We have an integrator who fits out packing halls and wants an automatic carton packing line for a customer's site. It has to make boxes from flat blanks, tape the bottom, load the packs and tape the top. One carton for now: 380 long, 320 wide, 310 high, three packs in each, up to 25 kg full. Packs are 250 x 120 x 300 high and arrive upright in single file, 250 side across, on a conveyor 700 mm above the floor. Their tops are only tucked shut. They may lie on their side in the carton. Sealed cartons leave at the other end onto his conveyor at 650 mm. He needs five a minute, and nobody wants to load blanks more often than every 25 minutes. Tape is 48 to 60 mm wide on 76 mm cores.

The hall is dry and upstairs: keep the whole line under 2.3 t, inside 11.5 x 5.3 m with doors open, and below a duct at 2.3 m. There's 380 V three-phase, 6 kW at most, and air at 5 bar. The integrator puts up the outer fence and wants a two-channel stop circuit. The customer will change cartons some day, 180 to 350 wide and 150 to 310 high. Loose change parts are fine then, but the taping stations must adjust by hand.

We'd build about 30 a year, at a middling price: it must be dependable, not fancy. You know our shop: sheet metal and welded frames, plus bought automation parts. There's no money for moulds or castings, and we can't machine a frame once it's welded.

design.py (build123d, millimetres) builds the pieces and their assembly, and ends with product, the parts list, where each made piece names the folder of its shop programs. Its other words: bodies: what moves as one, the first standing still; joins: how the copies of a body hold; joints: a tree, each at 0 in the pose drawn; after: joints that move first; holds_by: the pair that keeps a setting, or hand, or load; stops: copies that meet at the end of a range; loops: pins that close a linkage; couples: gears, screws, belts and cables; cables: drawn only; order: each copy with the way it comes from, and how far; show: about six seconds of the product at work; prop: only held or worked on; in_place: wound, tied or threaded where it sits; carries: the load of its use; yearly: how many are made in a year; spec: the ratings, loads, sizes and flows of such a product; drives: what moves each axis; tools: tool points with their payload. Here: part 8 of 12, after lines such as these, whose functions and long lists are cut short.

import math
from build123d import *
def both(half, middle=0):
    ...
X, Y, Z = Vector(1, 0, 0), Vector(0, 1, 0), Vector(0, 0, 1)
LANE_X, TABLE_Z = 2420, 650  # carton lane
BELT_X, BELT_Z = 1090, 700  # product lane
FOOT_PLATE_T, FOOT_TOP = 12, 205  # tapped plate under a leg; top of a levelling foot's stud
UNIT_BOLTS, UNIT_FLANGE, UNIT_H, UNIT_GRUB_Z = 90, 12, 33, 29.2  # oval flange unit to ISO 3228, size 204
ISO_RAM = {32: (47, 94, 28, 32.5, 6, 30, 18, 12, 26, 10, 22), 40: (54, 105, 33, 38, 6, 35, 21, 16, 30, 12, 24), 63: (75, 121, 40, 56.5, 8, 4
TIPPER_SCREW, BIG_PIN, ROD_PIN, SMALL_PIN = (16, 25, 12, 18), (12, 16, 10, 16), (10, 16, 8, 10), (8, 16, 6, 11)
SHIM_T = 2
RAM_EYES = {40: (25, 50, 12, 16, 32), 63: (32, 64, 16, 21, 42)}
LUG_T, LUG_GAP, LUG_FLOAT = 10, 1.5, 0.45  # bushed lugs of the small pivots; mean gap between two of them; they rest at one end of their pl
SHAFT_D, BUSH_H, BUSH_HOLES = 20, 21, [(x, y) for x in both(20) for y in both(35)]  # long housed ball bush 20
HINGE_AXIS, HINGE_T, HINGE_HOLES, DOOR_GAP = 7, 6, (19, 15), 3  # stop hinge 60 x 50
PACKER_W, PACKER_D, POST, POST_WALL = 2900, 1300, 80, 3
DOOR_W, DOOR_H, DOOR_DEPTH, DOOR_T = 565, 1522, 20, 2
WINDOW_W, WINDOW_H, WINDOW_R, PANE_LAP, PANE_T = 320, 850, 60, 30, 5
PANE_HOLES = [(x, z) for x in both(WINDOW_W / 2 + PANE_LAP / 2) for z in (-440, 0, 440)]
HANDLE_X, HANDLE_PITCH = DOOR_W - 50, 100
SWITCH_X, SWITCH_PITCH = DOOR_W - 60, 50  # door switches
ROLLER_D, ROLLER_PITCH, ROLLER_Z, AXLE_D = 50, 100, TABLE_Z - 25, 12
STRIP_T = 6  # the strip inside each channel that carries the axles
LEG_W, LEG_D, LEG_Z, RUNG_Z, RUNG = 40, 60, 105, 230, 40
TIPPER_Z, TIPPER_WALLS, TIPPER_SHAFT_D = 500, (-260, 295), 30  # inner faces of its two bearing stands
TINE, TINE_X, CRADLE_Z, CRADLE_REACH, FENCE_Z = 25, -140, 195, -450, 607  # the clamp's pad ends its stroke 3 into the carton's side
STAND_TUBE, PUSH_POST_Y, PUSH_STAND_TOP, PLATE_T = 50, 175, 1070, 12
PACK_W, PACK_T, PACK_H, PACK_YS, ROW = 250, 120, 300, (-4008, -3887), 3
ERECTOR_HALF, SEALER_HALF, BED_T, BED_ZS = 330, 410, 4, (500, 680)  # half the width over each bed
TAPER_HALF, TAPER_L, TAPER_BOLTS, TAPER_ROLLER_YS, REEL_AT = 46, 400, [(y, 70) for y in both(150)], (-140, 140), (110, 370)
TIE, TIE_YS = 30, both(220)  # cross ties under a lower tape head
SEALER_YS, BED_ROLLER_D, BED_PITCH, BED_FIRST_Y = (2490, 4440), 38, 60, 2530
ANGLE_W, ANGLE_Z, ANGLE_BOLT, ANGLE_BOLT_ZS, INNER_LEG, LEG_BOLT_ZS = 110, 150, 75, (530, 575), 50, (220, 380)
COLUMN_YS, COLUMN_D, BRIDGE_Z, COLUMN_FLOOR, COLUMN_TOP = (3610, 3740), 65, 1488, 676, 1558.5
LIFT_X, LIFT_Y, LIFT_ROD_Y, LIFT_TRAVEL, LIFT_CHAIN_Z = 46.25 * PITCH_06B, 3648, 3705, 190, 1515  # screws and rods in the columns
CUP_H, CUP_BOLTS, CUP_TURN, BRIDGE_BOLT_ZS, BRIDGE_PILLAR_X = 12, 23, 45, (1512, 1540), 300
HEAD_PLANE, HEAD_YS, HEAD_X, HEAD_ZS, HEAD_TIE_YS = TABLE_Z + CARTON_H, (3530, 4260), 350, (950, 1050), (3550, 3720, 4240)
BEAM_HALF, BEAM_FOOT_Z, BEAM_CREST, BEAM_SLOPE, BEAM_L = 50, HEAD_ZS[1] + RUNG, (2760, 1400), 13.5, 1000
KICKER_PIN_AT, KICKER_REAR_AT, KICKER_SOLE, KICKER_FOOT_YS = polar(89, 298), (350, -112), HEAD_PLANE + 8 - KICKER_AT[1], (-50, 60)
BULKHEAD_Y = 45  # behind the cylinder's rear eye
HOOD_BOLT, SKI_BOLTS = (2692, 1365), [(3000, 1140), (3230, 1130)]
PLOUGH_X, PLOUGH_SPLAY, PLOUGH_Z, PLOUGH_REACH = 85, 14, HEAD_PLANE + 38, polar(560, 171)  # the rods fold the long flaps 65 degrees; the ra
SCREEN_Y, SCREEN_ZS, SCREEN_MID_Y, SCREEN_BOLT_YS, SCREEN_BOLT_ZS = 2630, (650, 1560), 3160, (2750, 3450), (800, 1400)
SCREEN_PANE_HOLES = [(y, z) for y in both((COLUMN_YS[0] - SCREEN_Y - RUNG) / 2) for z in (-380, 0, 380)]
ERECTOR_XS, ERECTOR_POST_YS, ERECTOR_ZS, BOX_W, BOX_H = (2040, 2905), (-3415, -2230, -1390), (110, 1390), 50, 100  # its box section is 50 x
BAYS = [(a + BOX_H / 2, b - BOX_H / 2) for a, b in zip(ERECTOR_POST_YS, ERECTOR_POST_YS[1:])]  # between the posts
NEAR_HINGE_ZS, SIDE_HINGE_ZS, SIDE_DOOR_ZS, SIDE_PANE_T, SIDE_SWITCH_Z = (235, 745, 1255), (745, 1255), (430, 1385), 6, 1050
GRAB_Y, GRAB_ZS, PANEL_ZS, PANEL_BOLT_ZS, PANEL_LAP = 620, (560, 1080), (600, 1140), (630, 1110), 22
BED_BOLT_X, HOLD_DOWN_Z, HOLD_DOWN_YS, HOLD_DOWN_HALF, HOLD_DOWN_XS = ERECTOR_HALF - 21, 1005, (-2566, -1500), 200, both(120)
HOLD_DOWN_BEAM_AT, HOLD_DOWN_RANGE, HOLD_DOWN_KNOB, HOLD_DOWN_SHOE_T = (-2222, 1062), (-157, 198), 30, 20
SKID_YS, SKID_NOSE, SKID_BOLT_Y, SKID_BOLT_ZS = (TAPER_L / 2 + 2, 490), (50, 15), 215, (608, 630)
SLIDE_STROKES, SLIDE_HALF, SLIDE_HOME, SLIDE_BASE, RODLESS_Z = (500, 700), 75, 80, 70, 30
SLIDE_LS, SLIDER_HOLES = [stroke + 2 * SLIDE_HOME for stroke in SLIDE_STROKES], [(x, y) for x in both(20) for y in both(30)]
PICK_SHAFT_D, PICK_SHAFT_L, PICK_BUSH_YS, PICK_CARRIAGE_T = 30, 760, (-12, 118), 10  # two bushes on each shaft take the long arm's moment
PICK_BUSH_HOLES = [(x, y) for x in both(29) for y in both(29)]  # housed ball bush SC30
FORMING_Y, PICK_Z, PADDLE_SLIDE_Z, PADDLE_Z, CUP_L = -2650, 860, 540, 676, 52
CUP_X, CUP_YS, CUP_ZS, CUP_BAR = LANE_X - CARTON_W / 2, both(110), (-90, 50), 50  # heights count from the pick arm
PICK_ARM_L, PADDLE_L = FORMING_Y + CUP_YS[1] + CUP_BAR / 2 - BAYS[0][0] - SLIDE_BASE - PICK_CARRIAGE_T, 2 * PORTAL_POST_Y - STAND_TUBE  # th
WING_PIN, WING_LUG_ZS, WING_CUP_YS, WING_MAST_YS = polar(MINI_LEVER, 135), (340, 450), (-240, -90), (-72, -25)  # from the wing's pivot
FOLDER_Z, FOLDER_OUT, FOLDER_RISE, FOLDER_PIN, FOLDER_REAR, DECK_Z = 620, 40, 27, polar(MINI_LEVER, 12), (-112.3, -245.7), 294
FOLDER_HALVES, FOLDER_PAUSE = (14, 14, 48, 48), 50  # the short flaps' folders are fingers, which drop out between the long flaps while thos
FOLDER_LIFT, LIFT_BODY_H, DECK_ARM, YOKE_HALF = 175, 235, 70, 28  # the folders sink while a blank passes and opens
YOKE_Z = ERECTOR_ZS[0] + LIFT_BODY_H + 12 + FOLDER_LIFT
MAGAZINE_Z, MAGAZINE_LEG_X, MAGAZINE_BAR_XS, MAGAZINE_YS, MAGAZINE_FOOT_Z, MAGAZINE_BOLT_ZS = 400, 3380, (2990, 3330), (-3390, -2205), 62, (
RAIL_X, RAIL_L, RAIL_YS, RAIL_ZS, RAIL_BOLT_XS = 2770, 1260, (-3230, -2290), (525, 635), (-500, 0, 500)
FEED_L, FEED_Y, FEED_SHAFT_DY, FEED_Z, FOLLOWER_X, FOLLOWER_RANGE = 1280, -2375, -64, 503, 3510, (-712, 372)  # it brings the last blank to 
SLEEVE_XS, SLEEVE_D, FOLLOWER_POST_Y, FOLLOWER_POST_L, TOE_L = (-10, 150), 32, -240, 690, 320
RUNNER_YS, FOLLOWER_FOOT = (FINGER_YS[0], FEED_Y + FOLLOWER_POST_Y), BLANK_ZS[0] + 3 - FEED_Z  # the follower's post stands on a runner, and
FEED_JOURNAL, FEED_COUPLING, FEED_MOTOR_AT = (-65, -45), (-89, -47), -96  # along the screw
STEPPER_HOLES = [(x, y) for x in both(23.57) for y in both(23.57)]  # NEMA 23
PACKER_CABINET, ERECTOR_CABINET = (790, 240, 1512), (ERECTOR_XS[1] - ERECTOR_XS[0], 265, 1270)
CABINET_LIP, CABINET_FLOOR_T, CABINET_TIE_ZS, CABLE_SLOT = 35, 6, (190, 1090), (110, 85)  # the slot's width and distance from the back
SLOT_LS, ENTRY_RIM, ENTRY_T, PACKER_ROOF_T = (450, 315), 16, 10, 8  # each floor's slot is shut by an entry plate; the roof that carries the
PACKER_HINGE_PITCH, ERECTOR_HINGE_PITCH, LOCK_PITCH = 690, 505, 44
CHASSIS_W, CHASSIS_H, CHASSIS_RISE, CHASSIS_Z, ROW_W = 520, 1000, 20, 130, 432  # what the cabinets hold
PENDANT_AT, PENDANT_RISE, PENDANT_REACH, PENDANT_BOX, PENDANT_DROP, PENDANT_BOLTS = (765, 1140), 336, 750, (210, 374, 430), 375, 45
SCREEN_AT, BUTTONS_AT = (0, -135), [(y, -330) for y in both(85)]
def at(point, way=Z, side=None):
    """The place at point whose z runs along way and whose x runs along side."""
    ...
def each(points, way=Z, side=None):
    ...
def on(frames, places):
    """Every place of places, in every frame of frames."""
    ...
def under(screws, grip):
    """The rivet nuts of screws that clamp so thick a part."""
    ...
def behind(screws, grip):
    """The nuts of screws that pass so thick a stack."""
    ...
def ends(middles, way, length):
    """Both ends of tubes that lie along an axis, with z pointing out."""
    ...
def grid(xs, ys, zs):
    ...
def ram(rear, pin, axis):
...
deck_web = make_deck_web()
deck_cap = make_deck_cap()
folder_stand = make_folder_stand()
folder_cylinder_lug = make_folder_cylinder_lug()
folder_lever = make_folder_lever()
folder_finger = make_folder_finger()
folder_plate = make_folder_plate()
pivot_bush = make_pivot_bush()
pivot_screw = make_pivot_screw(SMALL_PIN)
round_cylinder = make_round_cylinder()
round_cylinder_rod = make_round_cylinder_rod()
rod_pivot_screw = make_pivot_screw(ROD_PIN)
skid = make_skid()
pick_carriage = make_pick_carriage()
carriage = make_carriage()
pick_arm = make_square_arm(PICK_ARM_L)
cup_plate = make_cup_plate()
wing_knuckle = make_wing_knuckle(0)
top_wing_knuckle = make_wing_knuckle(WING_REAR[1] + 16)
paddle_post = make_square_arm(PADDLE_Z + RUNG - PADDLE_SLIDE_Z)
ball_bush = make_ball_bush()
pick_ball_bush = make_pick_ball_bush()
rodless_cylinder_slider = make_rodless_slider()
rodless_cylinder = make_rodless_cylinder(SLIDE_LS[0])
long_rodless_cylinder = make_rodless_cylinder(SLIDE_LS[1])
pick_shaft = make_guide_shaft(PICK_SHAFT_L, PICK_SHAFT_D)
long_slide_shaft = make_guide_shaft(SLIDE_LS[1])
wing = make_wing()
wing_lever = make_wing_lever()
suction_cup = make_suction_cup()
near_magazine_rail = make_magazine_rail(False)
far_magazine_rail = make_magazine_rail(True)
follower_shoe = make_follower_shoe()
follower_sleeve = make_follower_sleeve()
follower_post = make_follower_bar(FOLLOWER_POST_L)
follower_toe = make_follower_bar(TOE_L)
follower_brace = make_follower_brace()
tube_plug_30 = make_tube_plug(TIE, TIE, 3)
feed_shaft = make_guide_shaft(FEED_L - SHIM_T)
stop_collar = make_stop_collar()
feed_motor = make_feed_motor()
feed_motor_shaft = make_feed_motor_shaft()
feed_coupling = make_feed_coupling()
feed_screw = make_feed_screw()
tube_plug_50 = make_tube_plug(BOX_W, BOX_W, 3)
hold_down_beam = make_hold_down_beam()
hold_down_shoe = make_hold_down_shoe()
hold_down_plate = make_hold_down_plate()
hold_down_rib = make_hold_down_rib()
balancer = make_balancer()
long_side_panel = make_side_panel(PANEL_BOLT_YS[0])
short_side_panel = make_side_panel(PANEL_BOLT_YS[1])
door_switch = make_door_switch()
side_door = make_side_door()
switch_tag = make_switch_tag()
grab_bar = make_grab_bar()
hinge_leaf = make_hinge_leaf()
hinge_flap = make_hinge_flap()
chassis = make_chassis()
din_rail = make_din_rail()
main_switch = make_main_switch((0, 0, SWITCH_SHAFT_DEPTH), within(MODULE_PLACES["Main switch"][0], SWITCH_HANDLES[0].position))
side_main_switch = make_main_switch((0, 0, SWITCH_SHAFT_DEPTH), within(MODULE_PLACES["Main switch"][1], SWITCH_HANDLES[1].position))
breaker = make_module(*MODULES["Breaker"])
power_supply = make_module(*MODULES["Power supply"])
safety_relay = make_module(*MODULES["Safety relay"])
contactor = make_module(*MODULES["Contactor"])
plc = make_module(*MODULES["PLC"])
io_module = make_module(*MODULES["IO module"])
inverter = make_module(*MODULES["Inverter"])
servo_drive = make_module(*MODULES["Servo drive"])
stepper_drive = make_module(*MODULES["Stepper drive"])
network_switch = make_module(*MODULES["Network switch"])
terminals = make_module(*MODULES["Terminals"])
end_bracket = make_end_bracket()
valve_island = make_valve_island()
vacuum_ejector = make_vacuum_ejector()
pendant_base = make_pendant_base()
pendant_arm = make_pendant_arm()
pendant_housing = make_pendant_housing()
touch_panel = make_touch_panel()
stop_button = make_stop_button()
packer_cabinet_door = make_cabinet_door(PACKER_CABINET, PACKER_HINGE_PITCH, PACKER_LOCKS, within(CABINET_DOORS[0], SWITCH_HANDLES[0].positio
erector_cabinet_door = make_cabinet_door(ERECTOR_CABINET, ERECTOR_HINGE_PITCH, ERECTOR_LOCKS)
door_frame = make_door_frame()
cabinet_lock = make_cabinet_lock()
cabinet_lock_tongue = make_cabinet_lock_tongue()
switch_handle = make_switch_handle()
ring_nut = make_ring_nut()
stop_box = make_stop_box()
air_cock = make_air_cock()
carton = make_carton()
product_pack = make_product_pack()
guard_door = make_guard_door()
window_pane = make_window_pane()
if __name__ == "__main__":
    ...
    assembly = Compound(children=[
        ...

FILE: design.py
        COLUMNS[0] * column,  # Column-2
        SEALER * Pos(LIFT_X, 0, COLUMN_FLOOR - 5) * column_floor,  # Column floor-2
        *[p * button_screw_m8x16 for p in CROSS_ENDS[4:]],  # Button screw M8x16
        *[p * rivet_nut_m6 for p in under(TIE_SCREWS, BED_T)],  # Rivet nut M6
        *[p * button_screw_m6x16 for p in TIE_SCREWS],  # Button screw M6x16
        *[p * flange_unit for p in WIDTH_UNITS],  # Flange unit
        *[p * flange_unit_ring for p in WIDTH_UNITS],  # Flange unit ring
        *[p * set_screw_m6x8 for p in on(WIDTH_UNITS, UNIT_GRUB)],  # Set screw M6x8
        *[p * cap_screw_m10x25 for p in on(WIDTH_UNITS, UNIT_SCREWS)],  # Cap screw M10x25
        *[p * nut_m10 for p in behind(on(WIDTH_UNITS, UNIT_SCREWS), UNIT_FLANGE + BED_T)],  # Nut M10
        WIDTH_CRANKS[0] * hand_crank,  # Hand crank-1
        WIDTH_CRANKS[1] * hand_crank,  # Hand crank-2
        *[p * set_screw_m6x8 for p in on(WIDTH_CRANKS, grub(SHAFT_D, 12))],  # Set screw M6x8
        # Sealer: legs and screens
        *[p * inner_leg for p in SEALER_FEET],  # Inner leg
        *[p * leg_foot_plate for p in on(SEALER_FEET, Pos(0, 0, LEG_Z - FOOT_PLATE_T))],  # Leg foot plate

        *[p * levelling_foot for p in SEALER_FEET],  # Levelling foot
        *[p * lock_nut for p in on(SEALER_FEET, at((0, 0, LEG_Z - FOOT_PLATE_T), -Z))],  # Lock nut
        *[p * angle_leg for p in SEALER_CORNERS],  # Angle leg
        *[p * rivet_nut_m8 for p in under(on(SEALER_FEET, [at((INNER_LEG / 2 + 3, 0, LEG_BOLT_ZS[0]), X), at((0, INNER_LEG / 2 + 3, LEG_BOLT_ZS[1]), Y)]), 3)],  # Rivet nut M8
        *[p * button_screw_m8x16 for p in on(SEALER_FEET, [at((INNER_LEG / 2 + 3, 0, LEG_BOLT_ZS[0]), X), at((0, INNER_LEG / 2 + 3, LEG_BOLT_ZS[1]), Y)])],  # Button screw M8x16
        SEALER * at((0, SEALER_YS[0] + 3 + RUNG / 2, sum(ANGLE_BOLT_ZS) / 2), Z, -X) * end_tie,  # End tie-1
        KICKER_EYE * eye_tab,  # Eye tab-2
        KICKER_EYE * photo_eye,  # Photo eye-4
        KICKER_EYE * Pos(0, 0, 3) * photo_eye_nut,  # Photo eye nut-4
        SEALER * Pos(0, SEALER_YS[1] - 3 - RUNG / 2, sum(ANGLE_BOLT_ZS) / 2) * end_tie,  # End tie-2
        *[p * rivet_nut_m8 for p in under([SEALER * at((x, y, z), Y * side) for y, side in zip(SEALER_YS, (-1, 1)) for x in both(SEALER_HALF + 3 - ANGLE_BOLT) for z in ANGLE_BOLT_ZS], 3)],  # Rivet nut M8
        *[p * button_screw_m8x16 for p in [SEALER * at((x, y, z), Y * side) for y, side in zip(SEALER_YS, (-1, 1)) for x in both(SEALER_HALF + 3 - ANGLE_BOLT) for z in ANGLE_BOLT_ZS]],  # Button screw M8x16
        *[p * button_screw_m8x16 for p in [SEALER * at((side * (SEALER_HALF + 3), y, z), X * side) for side in (-1, 1) for y in (SEALER_YS[0] + ANGLE_BOLT, SEALER_YS[1] - ANGLE_BOLT) for z in ANGLE_BOLT_ZS]],  # Button screw M8x16
        *[p * nut_m8 for p in behind([SEALER * at((side * (SEALER_HALF + 3), y, z), X * side) for side in (-1, 1) for y in (SEALER_YS[0] + ANGLE_BOLT, SEALER_YS[1] - ANGLE_BOLT) for z in ANGLE_BOLT_ZS], 3 + BED_T)],  # Nut M8
        *[p * screen_post for p in on(SCREENS, each(grid(0, (SCREEN_Y + RUNG / 2, COLUMN_YS[0] - RUNG / 2), 0)))],  # Screen post
        *[p * screen_rail for p in on(SCREENS, each(grid(0, 0, (SCREEN_ZS[0] + RUNG / 2, SCREEN_ZS[1] - RUNG / 2))))],  # Screen rail
        SCREENS[1] * Pos(0, SCREEN_MID_Y, 0) * screen_mullion,  # Screen mullion-1
        *[p * rivet_nut_m5 for p in under([SEALER * at((side * (SEALER_HALF - BED_T), y, SCREEN_ZS[0] + 12), -X * side) for side in (1, -1) for y in SCREEN_BOLT_YS], BED_T)],  # Rivet nut M5
        *[p * button_screw_m5x16 for p in [SEALER * at((side * (SEALER_HALF - BED_T), y, SCREEN_ZS[0] + 12), -X * side) for side in (1, -1) for y in SCREEN_BOLT_YS]],  # Button screw M5x16
        *[p * rivet_nut_m5 for p in under(on(SCREENS, each(grid(0, COLUMN_YS[0] + 3, SCREEN_BOLT_ZS), Y)), 3)],  # Rivet nut M5
        *[p * button_screw_m5x16 for p in on(SCREENS, each(grid(0, COLUMN_YS[0] + 3, SCREEN_BOLT_ZS), Y))],  # Button screw M5x16
        *[p * tube_plug_40 for p in on(SCREENS, each(grid(0, (SCREEN_Y + RUNG / 2, COLUMN_YS[0] - RUNG / 2), SCREEN_ZS[1])))],  # Tube plug 40
        SCREEN_PANES[0] * screen_pane,  # Screen pane-1
        SCREEN_PANES[1] * screen_pane,  # Screen pane-2
        SCREEN_HANDLE * bow_handle,  # Bow handle-1
        *[p * button_screw_m6x16 for p in on(SCREEN_HANDLE, each(grid(0, PANE_T + 2, both(HANDLE_PITCH / 2)), Y))],  # Button screw M6x16
        *[p * rivet_nut_m5 for p in under(on(SCREEN_PANES, each([(PANE_T, y, z) for y, z in SCREEN_PANE_HOLES], X)), PANE_T)],  # Rivet nut M5
        *[p * button_screw_m5x16 for p in on(SCREEN_PANES, each([(PANE_T, y, z) for y, z in SCREEN_PANE_HOLES], X))],  # Button screw M5x16
        *[p * bearing_cup for p in LIFT_CUPS[:2]],  # Bearing cup
        *[p * ball_bearing for p in on(LIFT_CUPS[:2], Pos(0, 0, CUP_H - 9))],  # Ball bearing
        *[p * ball_bearing_ring for p in on(LIFT_CUPS[:2], Pos(0, 0, CUP_H - 9))],  # Ball bearing ring
        *[p * button_screw_m5x20 for p in on(LIFT_CUPS[:2], each(grid(both(CUP_BOLTS), 0, -10), -Z))],  # Button screw M5x20
        # Sealer: head, beam and kicker
        *[p * head_side for p in on(SEALER, each(grid(both(HEAD_X), 0, sum(HEAD_ZS) / 2)))],  # Head side
        *[p * head_side_plug for p in ends(on(SEALER, each(grid(both(HEAD_X), sum(HEAD_YS) / 2, sum(HEAD_ZS) / 2))), Y, HEAD_YS[1] - HEAD_YS[0])],  # Head side plug
        *[p * head_tie for p in on(SEALER, each(grid(0, HEAD_TIE_YS, HEAD_ZS[1] + RUNG / 2)))],  # Head tie
        *[p * lift_lug for p in LIFT_LUGS],  # Lift lug
        *[p * head_rail for p in on(SEALER, each(grid(both(TAPER_HALF + STRIP_T / 2), 0, 0)))],  # Head rail
        *[p * folding_rod for p in [SEALER * Pos(side * PLOUGH_X, HEAD_TIE_YS[0], 0) * Rot(0, 0, side * PLOUGH_SPLAY) for side in (-1, 1)]],  # Folding rod
        *[p * beam_cheek for p in on(SEALER, each(grid(both(BEAM_HALF - 1.5), 0, 0)))],  # Beam cheek
        SEALER * Pos(0, *BEAM_CREST) * Rot(-BEAM_SLOPE, 0, 0) * beam_top,  # Beam top-1
        Pos(KICKER_REAR - X * BIG_PIN[1] / 2) * kicker_lug,  # Kicker lug-1
        Pos(KICKER_REAR + Y * BULKHEAD_Y) * beam_bulkhead,  # Beam bulkhead-1
        KICKER * at((0, 0, 0), X) * kicker_hub,  # Kicker hub-1
        KICKER_ARM * Pos(-BIG_PIN[1] / 2, 0, 0) * kicker_arm,  # Kicker arm-1
        KICKER_ARM * Pos(0, 0, KICKER_SOLE) * kicker_foot,  # Kicker foot-1
        *[p * guide_bush for p in on(KICKER, each(grid(both(BEAM_HALF - 18.2), 0, 0), X))],  # Guide bush
        KICKER * at((3 - BEAM_HALF, 0, 0), X) * kicker_pin,  # Kicker pin-1
        ram(KICKER_REAR, KICKER_PIN, -X)[0] * kicker_cylinder,  # Kicker cylinder-1
        ram(KICKER_REAR, KICKER_PIN, -X)[1] * kicker_cylinder_rod,  # Kicker cylinder rod-1
        at(KICKER_PIN - X * BIG_PIN[1] / 2, X) * big_pivot_screw,  # Big pivot screw-1
        at(KICKER_REAR - X * BIG_PIN[1] / 2, X) * big_pivot_screw,  # Big pivot screw-2
        SEALER * hood_top,  # Hood top-1
        *[p * hood_side for p in on(SEALER, each(grid(both(BEAM_HALF + 1), 0, 0)))],  # Hood side
        *[p * button_screw_m8x16 for p in on(on(KICKER, SIDES), at((BEAM_HALF + 2, 0, 0), X))],  # Button screw M8x16
        SEALER * ski_sole,  # Ski sole-1
        *[p * ski_side for p in on(SEALER, each(grid(both(BEAM_HALF + 1), 0, 0)))],  # Ski side
        SEALER * ski_keel,  # Ski keel-1
        *[p * rivet_nut_m6 for p in under([SEALER * at((side * (BEAM_HALF + 2), y, z), X * side) for side in (-1, 1) for y, z in (HOOD_BOLT, *SKI_BOLTS)], 2)],  # Rivet nut M6
        *[p * button_screw_m6x16 for p in [SEALER * at((side * (BEAM_HALF + 2), y, z), X * side) for side in (-1, 1) for y, z in (HOOD_BOLT, *SKI_BOLTS)]],  # Button screw M6x16
        TOP_TAPER * tape_head,  # Tape head-3
        TOP_TAPER * at((0, *REEL_AT), X) * tape_roll,  # Tape roll-3
        *[p * peel_shim for p in on(TOP_TAPER, behind(TAPER_SCREWS, STRIP_T))],  # Peel shim
        *[p * button_screw_m6x16 for p in on(TOP_TAPER, TAPER_SCREWS)],  # Button screw M6x16
        *[p * guide_bush for p in on(LIFT_LUGS, Pos(0, LIFT_ROD_Y, 0))],  # Guide bush
        *[p * lift_screw for p in LIFT_AXES],  # Lift screw
        *[p * lead_nut for p in LIFT_NUTS],  # Lead nut
        *[p * button_screw_m5x16 for p in on(LIFT_NUTS, NUT_SCREWS)],  # Button screw M5x16
        # Sealer: bridge and lift chain
        *[p * guide_shaft for p in on(SEALER, each(grid(both(LIFT_X), LIFT_ROD_Y, COLUMN_FLOOR)))],  # Guide shaft
        *[p * button_screw_m8x20 for p in on(SEALER, each(grid(both(LIFT_X), LIFT_ROD_Y, COLUMN_FLOOR - 10), -Z))],  # Button screw M8x20
        SEALER * bridge,  # Bridge-1
        *[p * bearing_cup for p in LIFT_CUPS[2:]],  # Bearing cup
        *[p * ball_bearing for p in on(LIFT_CUPS[2:], Pos(0, 0, CUP_H - 9))],  # Ball bearing
        *[p * ball_bearing_ring for p in on(LIFT_CUPS[2:], Pos(0, 0, CUP_H - 9))],  # Ball bearing ring
        *[p * button_screw_m5x16 for p in on(LIFT_CUPS[2:], each(grid(both(CUP_BOLTS), 0, -4), -Z))],  # Button screw M5x16
        *[p * button_screw_m8x16 for p in on(SEALER, each(grid(both(LIFT_X), LIFT_ROD_Y, BRIDGE_Z + 4)))],  # Button screw M8x16
        *[p * button_screw_m6x16 for p in on(SEALER, each(grid(both(SEALER_HALF + 45), COLUMN_YS[1], BRIDGE_BOLT_ZS), Y))],  # Button screw M6x16
        *[p * nut_m6 for p in behind(on(SEALER, each(grid(both(SEALER_HALF + 45), COLUMN_YS[1], BRIDGE_BOLT_ZS), Y)), 3 + 4)],  # Nut M6
        *[p * motor_sprocket for p in on(LIFT_AXES, Pos(0, 0, LIFT_CHAIN_Z))],  # Motor sprocket
        *[p * set_screw_m6x8 for p in on(LIFT_AXES, grub(15, LIFT_CHAIN_Z + 12.5))],  # Set screw M6x8
        LIFT_AXES[1] * Pos(0, 0, LIFT_CHAIN_Z) * lift_chain,  # Lift chain-1
        *[p * guard_pillar for p in on(SEALER, each(grid(both(BRIDGE_PILLAR_X), LIFT_ROD_Y, BRIDGE_Z + 4)))],  # Guard pillar
        SEALER * bridge_lid,  # Bridge lid-1
        *[p * button_screw_m6x12 for p in on(SEALER, each(grid(both(BRIDGE_PILLAR_X), LIFT_ROD_Y, COLUMN_TOP + 1.5)))],  # Button screw M6x12
        LIFT_AXES[1] * Pos(0, 0, COLUMN_TOP + 3) * Rot(0, 0, 180) * lift_crank,  # Lift crank-1
        LIFT_AXES[1] * Rot(0, 0, 180) * grub(15, COLUMN_TOP + 15) * set_screw_m6x8,  # Set screw M6x8-67
        # Bottom folders on their lift
        FOLDER_LIFT_AT * folder_lift_cylinder,  # Folder lift cylinder-1
        FOLDER_LIFT_AT * Pos(0, 0, FOLDER_LIFT) * folder_lift_plate,  # Folder lift plate-1
        *[p * button_screw_m6x20 for p in on(FOLDER_LIFT_AT, each(grid(both(20), 0, -PLATE_T), -Z))],  # Button screw M6x20
        Pos(LANE_X, FORMING_Y, DECK_Z) * folder_deck,  # Folder deck-1
        *[p * deck_web for p in each(grid(both(YOKE_HALF + 3, LANE_X), FORMING_Y, 0))],  # Deck web
        FOLDER_LIFT_AT * Pos(0, 0, YOKE_Z - ERECTOR_ZS[0]) * deck_cap,  # Deck cap-1
        *[p * folder_stand for p in [folder * Pos(0, y, 0) for folder, half in zip(FOLDERS, FOLDER_HALVES) for y in both(half - LUG_T / 2, LUG_FLOAT)]],  # Folder stand
        *[p * folder_cylinder_lug for p in [folder * Pos(FOLDER_REAR[0], -y, FOLDER_REAR[1]) for folder, y in zip(FOLDERS, FOLDER_LUG_YS)]],  # Folder cylinder lug
        *[p * folder_lever for p in [flap * Pos(0, y, 0) for flap, lug in zip(FOLDER_FLAPS, FOLDER_LUG_YS) for y in both(lug)]],  # Folder lever
        *[p * folder_finger for p in FOLDER_FLAPS[:2]],  # Folder finger
        *[p * folder_plate for p in FOLDER_FLAPS[2:]],  # Folder plate
        *[p * pivot_bush for p in FOLDER_PIVOTS],  # Pivot bush
        *[p * pivot_screw for p in [pivot * Pos(0, 0, side * LUG_FLOAT) for pivot, side in zip(FOLDER_PIVOTS, (-1, 1) * 4)]],  # Pivot screw
        *[p * round_cylinder for p in [ram(*eyes)[0] for eyes in FOLDER_RAMS]],  # Round cylinder
        *[p * round_cylinder_rod for p in [ram(*eyes)[1] for eyes in FOLDER_RAMS]],  # Round cylinder rod
        *[p * pivot_screw for p in [at(rear - way * SMALL_PIN[1] / 2, way) for rear, _, way in FOLDER_RAMS]],  # Pivot screw
        *[p * rod_pivot_screw for p in [at(pin - way * ROD_PIN[1] / 2, way) for _, pin, way in FOLDER_RAMS]],  # Rod pivot screw
        *[p * button_screw_m6x16 for p in on(FOLDER_LIFT_AT, each(grid(both(20), 8, YOKE_Z + 6 - ERECTOR_ZS[0])))],  # Button screw M6x16
        *[p * skid for p in SKIDS],  # Skid
        *[p * button_screw_m6x12 for p in on(SKIDS, [at((side * (TAPER_HALF + STRIP_T + 3), SKID_BOLT_Y, z), X * side) for side in (-1, 1) for z in SKID_BOLT_ZS])],  # Button screw M6x12
        # Pick slide with its cups and wing; paddle slide
        SLIDES[0] * pick_carriage,  # Pick carriage-1
        SLIDES[1] * carriage,  # Carriage-1
        SLIDES[0] * at((0, 0, -PICK_CARRIAGE_T), -Z) * pick_arm,  # Pick arm-1
        CUP_PLATE * cup_plate,  # Cup plate-1
        WING * Pos(0, 0, WING_LUG_ZS[0] + LUG_GAP + LUG_T / 2 + LUG_FLOAT) * wing_knuckle,  # Wing knuckle-1
        WING * Pos(0, 0, WING_LUG_ZS[1] - LUG_GAP - LUG_T / 2 + LUG_FLOAT) * top_wing_knuckle,  # Top wing knuckle-1
        at(WING_EYES[0] - Z * (SMALL_PIN[1] / 2 + LUG_T), Z, Y) * tapped_lug,  # Tapped lug-7
        SLIDES[1] * at((-RUNG / 2, 0, -6 - RUNG / 2), X) * paddle_post,  # Paddle post-1
        SLIDES[1] * at((PADDLE_Z - PADDLE_SLIDE_Z, 0, -6 - RUNG), -Z) * square_bar,  # Square bar-2
        SLIDES[0] * at((0, 0, -PICK_CARRIAGE_T - PICK_ARM_L), -Z) * tube_plug_40,  # Tube plug 40-13
        SLIDES[1] * at((PADDLE_Z - PADDLE_SLIDE_Z + RUNG / 2, 0, -6 - RUNG / 2), X) * tube_plug_40,  # Tube plug 40-14
        SLIDES[1] * at((PADDLE_Z - PADDLE_SLIDE_Z, 0, -6 - RUNG - PADDLE_L), -Z) * tube_plug_40,  # Tube plug 40-15
        *[p * ball_bush for p in PADDLE_BUSHES],  # Ball bush
        *[p * button_screw_m6x16 for p in on(PADDLE_BUSHES, each(flat(BUSH_HOLES, -6), -Z))],  # Button screw M6x16
        *[p * pick_ball_bush for p in PICK_BUSHES],  # Pick ball bush
        *[p * button_screw_m8x20 for p in on(PICK_BUSHES, each(flat(PICK_BUSH_HOLES, -PICK_CARRIAGE_T), -Z))],  # Button screw M8x20
        SLIDES[0] * rodless_cylinder_slider,  # Rodless cylinder slider-1
        SLIDES[0] * at((0, -SLIDE_HOME, RODLESS_Z), Y) * rodless_cylinder,  # Rodless cylinder-1
        SLIDES[1] * rodless_cylinder_slider,  # Rodless cylinder slider-2
        SLIDES[1] * at((0, -SLIDE_HOME, RODLESS_Z), Y, -Z) * long_rodless_cylinder,  # Long rodless cylinder-1
        *[p * button_screw_m6x16 for p in on(SLIDES[1], each(flat(SLIDER_HOLES, -6), -Z))],  # Button screw M6x16
        *[p * button_screw_m6x20 for p in on(SLIDES[0], each(flat(SLIDER_HOLES, -PICK_CARRIAGE_T), -Z))],  # Button screw M6x20
        *[p * pick_shaft for p in on(SLIDES[0], each(grid(both(SLIDE_HALF), -SLIDE_HOME, RODLESS_Z), Y))],  # Pick shaft
        *[p * long_slide_shaft for p in on(PADDLE_BUSHES, at((0, -SLIDE_HOME, BUSH_H), Y))],  # Long slide shaft
        WING * wing,  # Wing-1
        *[p * wing_lever for p in on(WING, each(grid(0, 0, (WING_LUG_ZS[0] - LUG_T, WING_LUG_ZS[1]))))],  # Wing lever
        *[p * pivot_bush for p in WING_PIVOTS],  # Pivot bush
        *[p * suction_cup for p in on(WING, each(grid(-CUP_L, WING_CUP_YS, CUP_ZS), X))],  # Suction cup
        *[p * pivot_screw for p in on(Pos(0, 0, LUG_FLOAT), WING_PIVOTS)],  # Pivot screw
        *[p * suction_cup for p in on(CUP_PLATE, each(grid(0, CUP_YS, CUP_ZS), X))],  # Suction cup
        ram(*WING_EYES, -Z)[0] * round_cylinder,  # Round cylinder-5
        ram(*WING_EYES, -Z)[1] * round_cylinder_rod,  # Round cylinder rod-5
        Pos(WING_EYES[0] - Z * SMALL_PIN[1] / 2) * pivot_screw,  # Pivot screw-15
        WING * Pos(*WING_PIN, WING_LUG_ZS[1] + LUG_T) * rod_pivot_screw,  # Rod pivot screw-5
        *[p * button_screw_m8x20 for p in SLIDE_SCREWS],  # Button screw M8x20
        *[p * peel_shim for p in behind(SLIDE_SCREWS[3:6] + SLIDE_SCREWS[9:], 10)],  # Peel shim
        # Magazine rails and blank feed
        RAILS[0] * near_magazine_rail,  # Near magazine rail-1
        RAILS[1] * far_magazine_rail,  # Far magazine rail-1
        *[p * rivet_nut_m6 for p in under(on(RAILS, each(grid(RAIL_BOLT_XS, BOX_W / 2, 3))), 3)],  # Rivet nut M6
        *[p * button_screw_m6x16 for p in on(RAILS, each(grid(RAIL_BOLT_XS, BOX_W / 2, 3)))],  # Button screw M6x16
        FOLLOWER * follower_shoe,  # Follower shoe-1
        FOLLOWER * at((sum(SLEEVE_XS) / 2, FEED_SHAFT_DY, 0), X) * follower_sleeve,  # Follower sleeve-1
        FOLLOWER * Pos(-PLATE_T / 2 - TIE / 2, FOLLOWER_POST_Y, FOLLOWER_FOOT) * follower_post,  # Follower post-1
        FOLLOWER * at((-PLATE_T / 2 - TIE / 2, FOLLOWER_POST_Y - TIE / 2, 8), -Y) * follower_toe,  # Follower toe-1
        FOLLOWER * Pos(3 - PLATE_T / 2, FOLLOWER_POST_Y, 0) * follower_brace,  # Follower brace-1
        *[p * tube_plug_30 for p in on(FOLLOWER * Pos(-PLATE_T / 2 - TIE / 2, FOLLOWER_POST_Y, 0), [Pos(0, 0, FOLLOWER_FOOT + FOLLOWER_POST_L), at((0, -TIE / 2 - TOE_L, 8), -Y), at((0, 0, FOLLOWER_FOOT), -Z)])],  # Tube plug 30
        *[p * guide_bush for p in on(FOLLOWER, each(grid((SLEEVE_XS[0] + 15, SLEEVE_XS[1] - 15), FEED_SHAFT_DY, 0), X))],  # Guide bush
        FEED_AXIS * Pos(FEED_SHAFT_DY, 0, 0) * feed_shaft,  # Feed shaft-1
        *[p * stop_collar for p in FEED_STOPS],  # Stop collar
        *[p * set_screw_m6x8 for p in on(FEED_STOPS, grub(SHAFT_D, 0))],  # Set screw M6x8
        FEED_NUT * lead_nut,  # Lead nut-3
        *[p * button_screw_m5x16 for p in on(FEED_NUT, NUT_SCREWS)],  # Button screw M5x16
        FEED_MOTOR * feed_motor,  # Feed motor-1
        FEED_MOTOR * feed_motor_shaft,  # Feed motor shaft-1
        FEED_AXIS * feed_coupling,  # Feed coupling-1
        *[p * set_screw_m6x8 for p in on(FEED_AXIS, [grub(7, FEED_COUPLING[0] + 7), grub(11, FEED_COUPLING[1] - 7)])],  # Set screw M6x8
        FEED_AXIS * Pos(FEED_SHAFT_DY, 0, FEED_L - SHIM_T) * peel_shim,  # Peel shim-19
        FEED_AXIS * feed_screw,  # Feed screw-1
        *[p * button_screw_m8x20 for p in on(FEED_AXIS, [at((FEED_SHAFT_DY, 0, -10), -Z), at((FEED_SHAFT_DY, 0, FEED_L + 10))])],  # Button screw M8x20
        *[p * button_screw_m5x12 for p in on(FEED_MOTOR, each(flat(STEPPER_HOLES, 4)))],  # Button screw M5x12
        FEED_BEARING * flange_unit,  # Flange unit-27
        FEED_BEARING * flange_unit_ring,  # Flange unit ring-27
        FEED_BEARING * UNIT_GRUB * set_screw_m6x8,  # Set screw M6x8-72
        *[p * cap_screw_m10x25 for p in on(FEED_BEARING, UNIT_SCREWS)],  # Cap screw M10x25
        FRONT_FEED_BEARING * flange_unit,  # Flange unit-28
        FRONT_FEED_BEARING * flange_unit_ring,  # Flange unit ring-28
        FRONT_FEED_BEARING * UNIT_GRUB * set_screw_m6x8,  # Set screw M6x8-73
        *[p * cap_screw_m10x25 for p in on(FRONT_FEED_BEARING, UNIT_SCREWS)],  # Cap screw M10x25
        BLANK_EYE * photo_eye,  # Photo eye-5
        BLANK_EYE * Pos(0, 0, 3) * photo_eye_nut,  # Photo eye nut-5
        FEED_AXIS * Pos(0, 0, FEED_L + 12 + UNIT_H) * hand_crank,  # Hand crank-3
        FEED_AXIS * grub(SHAFT_D, FEED_L + 24 + UNIT_H) * set_screw_m6x8,  # Set screw M6x8-74
        *[p * tube_plug_50 for p in each([*grid(MAGAZINE_LEG_X + BOX_W / 2, MAGAZINE_YS, MAGAZINE_Z), (RAIL_X + FEED_L, RAIL_YS[0] + BOX_W / 2, RAIL_ZS[0] - BOX_W / 2)], X)],  # Tube plug 50
        *[p * tube_plug_50 for p in ends(each(grid(MAGAZINE_BAR_XS, sum(MAGAZINE_YS) / 2, MAGAZINE_Z + BOX_W)), Y, MAGAZINE_YS[1] - MAGAZINE_YS[0] + BOX_W)],  # Tube plug 50
        *[p * erector_post_cap for p in ends(Pos(ERECTOR_XS[0] - BOX_W / 2, sum(BAYS[0]) / 2, PADDLE_SLIDE_Z), Y, ERECTOR_POST_YS[1] - ERECTOR_POST_YS[0] + BOX_H - 16)],  # Erector post cap
        # Hold-down plate and guards
        HOLD_DOWN * hold_down_beam,  # Hold-down beam-1
        *[p * hold_down_shoe for p in HOLD_DOWN_KNOBS],  # Hold-down shoe
        *[p * star_knob for p in HOLD_DOWN_KNOBS],  # Star knob
        Pos(LANE_X, 0, HOLD_DOWN_Z) * hold_down_plate,  # Hold-down plate-1
        Pos(LANE_X, HOLD_DOWN_BEAM_AT[0] + BOX_W / 2, HOLD_DOWN_Z) * hold_down_rib,  # Hold-down rib-1
        *[p * rivet_nut_m8 for p in under(on(HOLD_DOWN, each(grid([LANE_X + x for x in HOLD_DOWN_XS], BOX_W / 2 + 6, 0), Y)), 6)],  # Rivet nut M8
        *[p * button_screw_m8x20 for p in on(HOLD_DOWN, each(grid([LANE_X + x for x in HOLD_DOWN_XS], BOX_W / 2 + 6, 0), Y))],  # Button screw M8x20
        *[p * balancer for p in BALANCERS],  # Balancer
        *[p * rivet_nut_m5 for p in under(BALANCER_SCREWS, 3)],  # Rivet nut M5
        *[p * button_screw_m5x16 for p in BALANCER_SCREWS],  # Button screw M5x16
        Pos(ERECTOR_XS[0], 0, 0) * long_side_panel,  # Long side panel-1
        Pos(ERECTOR_XS[0], 0, 0) * short_side_panel,  # Short side panel-1
        *[p * rivet_nut_m5 for p in under(each(grid(ERECTOR_XS[0] - PANE_T, PANEL_BOLT_YS[0] + PANEL_BOLT_YS[1], PANEL_BOLT_ZS), -X), PANE_T)],  # Rivet nut M5
        *[p * button_screw_m5x16 for p in each(grid(ERECTOR_XS[0] - PANE_T, PANEL_BOLT_YS[0] + PANEL_BOLT_YS[1], PANEL_BOLT_ZS), -X)],  # Button screw M5x16
        SIDE_SWITCH * door_switch,  # Door switch-1
        *[p * rivet_nut_m5 for p in under(on(SIDE_SWITCH, each(grid(both(SWITCH_PITCH / 2), 0, -14), -Z)), 14)],  # Rivet nut M5
        *[p * cap_screw_m5x25 for p in on(SIDE_SWITCH, each(grid(both(SWITCH_PITCH / 2), 0, -14), -Z))],  # Cap screw M5x25
        SIDE_DOOR * side_door,  # Side door-1
        SIDE_SWITCH * Pos(0, -20, -27) * switch_tag,  # Switch tag-1
        SIDE_DOOR * Pos(GRAB_Y, 0, 0) * grab_bar,  # Grab bar-1
        *[p * button_screw_m5x16 for p in on(SIDE_DOOR, each(grid(GRAB_Y, SIDE_PANE_T, (-GRAB_ZS[0] - 40, 40 - GRAB_ZS[1])), Y))],  # Button screw M5x16

        *[p * hinge_leaf for p in SIDE_HINGES],  # Hinge leaf
        *[p * hinge_flap for p in SIDE_HINGES],  # Hinge flap
        *[p * button_screw_m5x20 for p in on(SIDE_HINGES, FLAP_SCREWS)],  # Button screw M5x20
        *[p * nut_m5 for p in behind(on(SIDE_HINGES, FLAP_SCREWS), HINGE_T + SIDE_PANE_T)],  # Nut M5
        *[p * hinge_leaf for p in SPARE_HINGES],  # Hinge leaf
        *[p * hinge_flap for p in SPARE_HINGES],  # Hinge flap
        *[p * rivet_nut_m5 for p in under(on(SIDE_HINGES + SPARE_HINGES, LEAF_SCREWS), HINGE_T)],  # Rivet nut M5
        *[p * button_screw_m5x16 for p in on(SIDE_HINGES + SPARE_HINGES, LEAF_SCREWS)],  # Button screw M5x16
        *[p * rivet_nut_m8 for p in under(on(CABINETS[1], each(grid((BOX_W / 2, ERECTOR_CABINET[0] - BOX_W / 2), ERECTOR_CABINET[1] - 2, CABINET_TIE_ZS), -Y)), 2)],  # Rivet nut M8
        *[p * button_screw_m8x16 for p in on(CABINETS[1], each(grid((BOX_W / 2, ERECTOR_CABINET[0] - BOX_W / 2), ERECTOR_CABINET[1] - 2, CABINET_TIE_ZS), -Y))],  # Button screw M8x16
        # Cabinets: chassis with their rails, modules and valves
        *[p * chassis for p in CHASSIS],  # Chassis
        *[p * din_rail for p in ROW_PLACES],  # DIN rail
        MODULE_PLACES["Main switch"][0] * main_switch,  # Main switch-1
        MODULE_PLACES["Main switch"][1] * side_main_switch,  # Side main switch-1
        *[p * breaker for p in MODULE_PLACES["Breaker"]],  # Breaker
        *[p * power_supply for p in MODULE_PLACES["Power supply"]],  # Power supply
        *[p * safety_relay for p in MODULE_PLACES["Safety relay"]],  # Safety relay
        *[p * contactor for p in MODULE_PLACES["Contactor"]],  # Contactor
        *[p * plc for p in MODULE_PLACES["PLC"]],  # PLC
        *[p * io_module for p in MODULE_PLACES["IO module"]],  # IO module
        *[p * inverter for p in MODULE_PLACES["Inverter"]],  # Inverter
        *[p * servo_drive for p in MODULE_PLACES["Servo drive"]],  # Servo drive
        *[p * stepper_drive for p in MODULE_PLACES["Stepper drive"]],  # Stepper drive
        *[p * network_switch for p in MODULE_PLACES["Network switch"]],  # Network switch
        *[p * terminals for p in MODULE_PLACES["Terminals"]],  # Terminals
        *[p * end_bracket for p in ROW_ENDS],  # End bracket
        *[p * rivet_nut_m5 for p in under(on(ROW_ENDS, Pos(0, 0, 14)), 14)],  # Rivet nut M5
        *[p * cap_screw_m5x25 for p in on(ROW_ENDS, Pos(0, 0, 14))],  # Cap screw M5x25
        *[p * valve_island for p in VALVES],  # Valve island
        EJECTOR * vacuum_ejector,  # Vacuum ejector-1
        *[p * rivet_nut_m5 for p in under(on([*VALVES, EJECTOR], each(grid(both(80), 0, 8))), 8)],  # Rivet nut M5
        *[p * button_screw_m5x20 for p in on([*VALVES, EJECTOR], each(grid(both(80), 0, 8)))],  # Button screw M5x20
        *[p * air_set for p in CABINET_AIR_SETS],  # Air set
        *[p * button_screw_m6x12 for p in on(CABINET_AIR_SETS, each(grid(both(25), 0, -2), -Z))],  # Button screw M6x12
        *[p * button_screw_m5x12 for p in on(CHASSIS, each(chassis_bolts(0, CHASSIS_RISE + 2, 0), Y))],  # Button screw M5x12
        *[p * nut_m5 for p in behind(on(CHASSIS, each(chassis_bolts(0, CHASSIS_RISE + 2, 0), Y)), 4)],  # Nut M5
        # Pendant
        PENDANT * pendant_base,  # Pendant base-1
        PENDANT * pendant_arm,  # Pendant arm-1
        PENDANT_TOP * pendant_housing,  # Pendant housing-1
        PENDANT_FACE * Pos(*SCREEN_AT) * touch_panel,  # Touch panel-1
        *[p * button_screw_m5x16 for p in on(PENDANT_FACE * Pos(*SCREEN_AT), each(grid(both(115), both(85), 8)))],  # Button screw M5x16
        *[p * stop_button for p in on(PENDANT_FACE, each(flat(BUTTONS_AT, 0)))],  # Stop button
        *[p * cap_screw_m8x35 for p in on(PENDANT, each(grid(both(PENDANT_BOLTS), both(PENDANT_BOLTS), 12)))],  # Cap screw M8x35
        *[p * nut_m8 for p in behind(on(PENDANT, each(grid(both(PENDANT_BOLTS), both(PENDANT_BOLTS), 12))), 10 + PACKER_ROOF_T)],  # Nut M8
        # Cabinets: doors
        CABINET_DOORS[0] * packer_cabinet_door,  # Packer cabinet door-1
        CABINET_DOORS[1] * erector_cabinet_door,  # Erector cabinet door-1
        CABINET_DOORS[1] * door_frame,  # Door frame-1
        *[p * earth_stud for p in EARTH_STUDS[1::2]],  # Earth stud
        *[p * cabinet_lock for p in LOCKS],  # Cabinet lock
        *[p * cabinet_lock_tongue for p in LOCKS],  # Cabinet lock tongue
        *[p * button_screw_m5x12 for p in on(LOCKS, each(grid(0, both(LOCK_PITCH / 2), -DOOR_T), -Z))],  # Button screw M5x12
        *[p * hinge_leaf for p in CABINET_HINGES],  # Hinge leaf
        *[p * hinge_flap for p in CABINET_HINGES],  # Hinge flap
        *[p * rivet_nut_m5 for p in under(on(CABINET_HINGES, FLAP_SCREWS), HINGE_T)],  # Rivet nut M5
        *[p * button_screw_m5x16 for p in on(CABINET_HINGES, FLAP_SCREWS)],  # Button screw M5x16
        *[p * rivet_nut_m5 for p in under(on(CABINET_HINGES, LEAF_SCREWS), HINGE_T)],  # Rivet nut M5
        *[p * button_screw_m5x16 for p in on(CABINET_HINGES, LEAF_SCREWS)],  # Button screw M5x16
        *[p * switch_handle for p in SWITCH_HANDLES],  # Switch handle
        CABINET_STOP * stop_button,  # Stop button-3
        *[p * ring_nut for p in behind([*SWITCH_HANDLES, CABINET_STOP], 2)],  # Ring nut
        *[p * stop_box for p in STOP_BOXES],  # Stop box
        *[p * air_cock for p in AIR_COCKS],  # Air cock
        *[p * rivet_nut_m5 for p in under(BOX_SCREWS, 4)],  # Rivet nut M5
        *[p * button_screw_m5x16 for p in BOX_SCREWS],  # Button screw M5x16
        *[p * rivet_nut_m5 for p in CABINET_SCREWS],  # Rivet nut M5
        *[p * button_screw_m5x12 for p in CABINET_SCREWS],  # Button screw M5x12
        *[p * rivet_nut_m6 for p in BEAM_SCREWS],  # Rivet nut M6
        *[p * button_screw_m6x12 for p in BEAM_SCREWS],  # Button screw M6x12
        TIPPER * Pos(TIPPER_Z - TABLE_Z, 0, CRADLE_Z + 2) * carton,  # Carton-1
        *[p * product_pack for p in each(grid(BELT_X, PACK_YS, BELT_Z))],  # Product pack
        # Guard doors
        *[p * door_switch for p in DOOR_SWITCHES],  # Door switch
        *[p * rivet_nut_m5 for p in under(on(DOOR_SWITCHES, each(grid(both(SWITCH_PITCH / 2), 0, -14), -Z)), 14)],  # Rivet nut M5
        *[p * cap_screw_m5x25 for p in on(DOOR_SWITCHES, each(grid(both(SWITCH_PITCH / 2), 0, -14), -Z))],  # Cap screw M5x25
        *[p * guard_door for p in DOORS],  # Guard door
        *[p * window_pane for p in on(DOORS, Pos(DOOR_W / 2, DOOR_T, 0))],  # Window pane
        *[p * button_screw_m5x12 for p in on(DOORS, each([(DOOR_W / 2 + x, 0, z) for x, z in PANE_HOLES], -Y))],  # Button screw M5x12
        *[p * nut_m5 for p in behind(on(DOORS, each([(DOOR_W / 2 + x, 0, z) for x, z in PANE_HOLES], -Y)), DOOR_T + PANE_T)],  # Nut M5
        *[p * switch_tag for p in on(DOOR_SWITCHES, Pos(0, DOOR_T - POST / 2, -16))],  # Switch tag
        *[p * bow_handle for p in on(DOORS, Pos(HANDLE_X, 0, 0))],  # Bow handle
        *[p * button_screw_m6x12 for p in on(DOORS, each(grid(HANDLE_X, DOOR_T, both(HANDLE_PITCH / 2)), Y))],  # Button screw M6x12
        *[p * hinge_leaf for p in DOOR_HINGES],  # Hinge leaf
        *[p * hinge_flap for p in DOOR_HINGES],  # Hinge flap
        *[p * rivet_nut_m5 for p in under(on(DOOR_HINGES, FLAP_SCREWS), HINGE_T)],  # Rivet nut M5
        *[p * button_screw_m5x16 for p in on(DOOR_HINGES, FLAP_SCREWS)],  # Button screw M5x16
        *[p * rivet_nut_m5 for p in under(on(DOOR_HINGES, LEAF_SCREWS), HINGE_T)],  # Rivet nut M5
        *[p * button_screw_m5x16 for p in on(DOOR_HINGES, LEAF_SCREWS)],  # Button screw M5x16
    ])


# ======== The product
S235, DC01, INOX, ALU, C45 = "mild steel S235", "steel DC01", "stainless steel 304", "aluminium 6061-T6", "steel C45"
GREY, LIGHT, TAN, BLUE, RED, BLACK = "#626663 paint", "#b2b2b2 paint", "#9d9878 paint", "#5684a6 paint", "#d2091c paint", "#141616 paint"
ZINC, STAINLESS, BRIGHT = "zinc steel", "stainless steel", "bright steel"
STEPPER_UNIT = "closed-loop stepper motor NEMA 23, 1.9 N m, shaft 8, with encoder"
WIDTH_UNIT = "lead screw Tr20 x 4, right and left hand, cut to length, with two nuts"
LEAD_UNIT = "self-locking lead screw Tr20 x 4, cut to length, with machined journals and nut"
RODLESS_UNIT = "rodless air cylinder 32, strokes 500 and 700, magnetically coupled, end cushions, reed switches, 483 N at 6 bar"
ARM_UNIT, TAPER_UNIT = "pendant support arm 60, with base, elbows and coupling", "tape head for 48 to 60 mm tape, with reel holder"


def n(name, first, last):
    return [f"{name}-{k}" for k in range(first, last + 1)]


def put(copies, way, travel):
    return {"put": [copies] if isinstance(copies, str) else copies, "from": list(way), "travel": travel}


def steer(copies, *moves):
    return {"put": [copies] if isinstance(copies, str) else copies, "path": list(moves)}


def hinge(name, base, point, axis, span=None):
    return {"name": name, "type": "hinge", "on": base, "moves": name, "at": list(point), "axis": list(axis), **({"range": span} if span else {})}


def slide(name, base, point, axis, span):
    return {**hinge(name, base, point, axis, span), "type": "slide"}


def drive(joint, fixed, moving, rated, peak, speed):
    return {"joint": joint, "by": [fixed, moving], "rated": rated, "peak": peak, "speed": speed}


def ram_joints(name, base, rear, pin, axis, stroke, shut):
    """A pivoted cylinder: its body swings on the base, and its rod slides in it."""
    way = Vector(pin) - Vector(rear)
    out = way.length - shut
    return [hinge(f"{name} cylinder", base, rear, axis, [-20, 20]), slide(f"{name} rod", f"{name} cylinder", rear, way.normalized(), [round(-out, 2), round(stroke - out, 2)])]


def shut_length(bore, stroke):
    return sum(RAM_EYES[bore][:2]) + ISO_RAM[bore][1] + stroke + ISO_RAM[bore][8]


def ram_loop(name, pin, axis):
    return {"between": [f"{name} rod", name], "at": list(pin), "axis": list(axis)}


def screwed(follows, leads, ratio, first, second):
    return {"follows": follows, "drive": leads, "ratio": ratio, "between": [first, second], "unit": True}


def belted(follows, leads, wheel, driver, belt):
    return {"follows": follows, "drive": leads, "between": [wheel, driver], "belt": belt}


def roller_couples(sprockets):
    """Each motor's chain turns the two rollers above it; loops hand the drive on to both ends of the section."""
    name = lambda k: f"Blue roller-{k}" if k <= 20 else f"Packer roller-{k - 20}"
    first, loop = 1, 0
    for motor, (_, ys, drive_y) in enumerate(ROLLER_RUNS, 1):
        for k, y in enumerate(ys[:-1], first):
            if y + ROLLER_PITCH / 2 == drive_y:
                for j in (k, k + 1):
                    yield belted(f"roller {j}", f"roller motor {motor}", name(j), sprockets[motor - 1], f"Roller drive chain-{motor}")
            else:
                a, b = (k, k + 1) if y < drive_y else (k + 1, k)
                yield belted(f"roller {a}", f"roller {b}", name(a), name(b), f"Roller loop-{(loop := loop + 1)}")
        first += len(ys)


product = {
    "name": "Automatic carton packing line",
    "yearly": 30,
    "pieces": {
        "Corner post": {"folder": "corner_post", "material": S235, "finish": GREY},
        "Long floor rail": {"folder": "long_floor_rail", "material": S235, "finish": GREY},
        "Short rail": {"folder": "short_rail", "material": S235, "finish": GREY},
        "Middle post": {"folder": "middle_post", "material": S235, "finish": GREY},
        "Long top rail": {"folder": "long_top_rail", "material": S235, "finish": GREY},
        "Post cap": {"folder": "post_cap", "material": S235, "finish": GREY},
        "Post foot plate": {"folder": "post_foot_plate", "material": S235, "finish": GREY},
        "Tipper stand": {"folder": "tipper_stand", "material": S235, "finish": GREY},
        "Tipper cylinder lug": {"folder": "tipper_cylinder_lug", "material": S235, "finish": GREY},
        "Pusher post": {"folder": "pusher_post", "material": S235, "finish": GREY},
        "Pusher beam": {"folder": "pusher_beam", "material": S235, "finish": GREY},
        "Pusher guide plate": {"folder": "pusher_guide_plate", "material": S235, "finish": GREY},
        "Portal post": {"folder": "portal_post", "material": S235, "finish": GREY},
        "Portal beam": {"folder": "portal_beam", "material": S235, "finish": GREY},
        "Square bar": {"folder": "square_bar", "material": S235, "finish": GREY},
        "Funnel sill": {"folder": "funnel_sill", "material": S235, "finish": GREY},
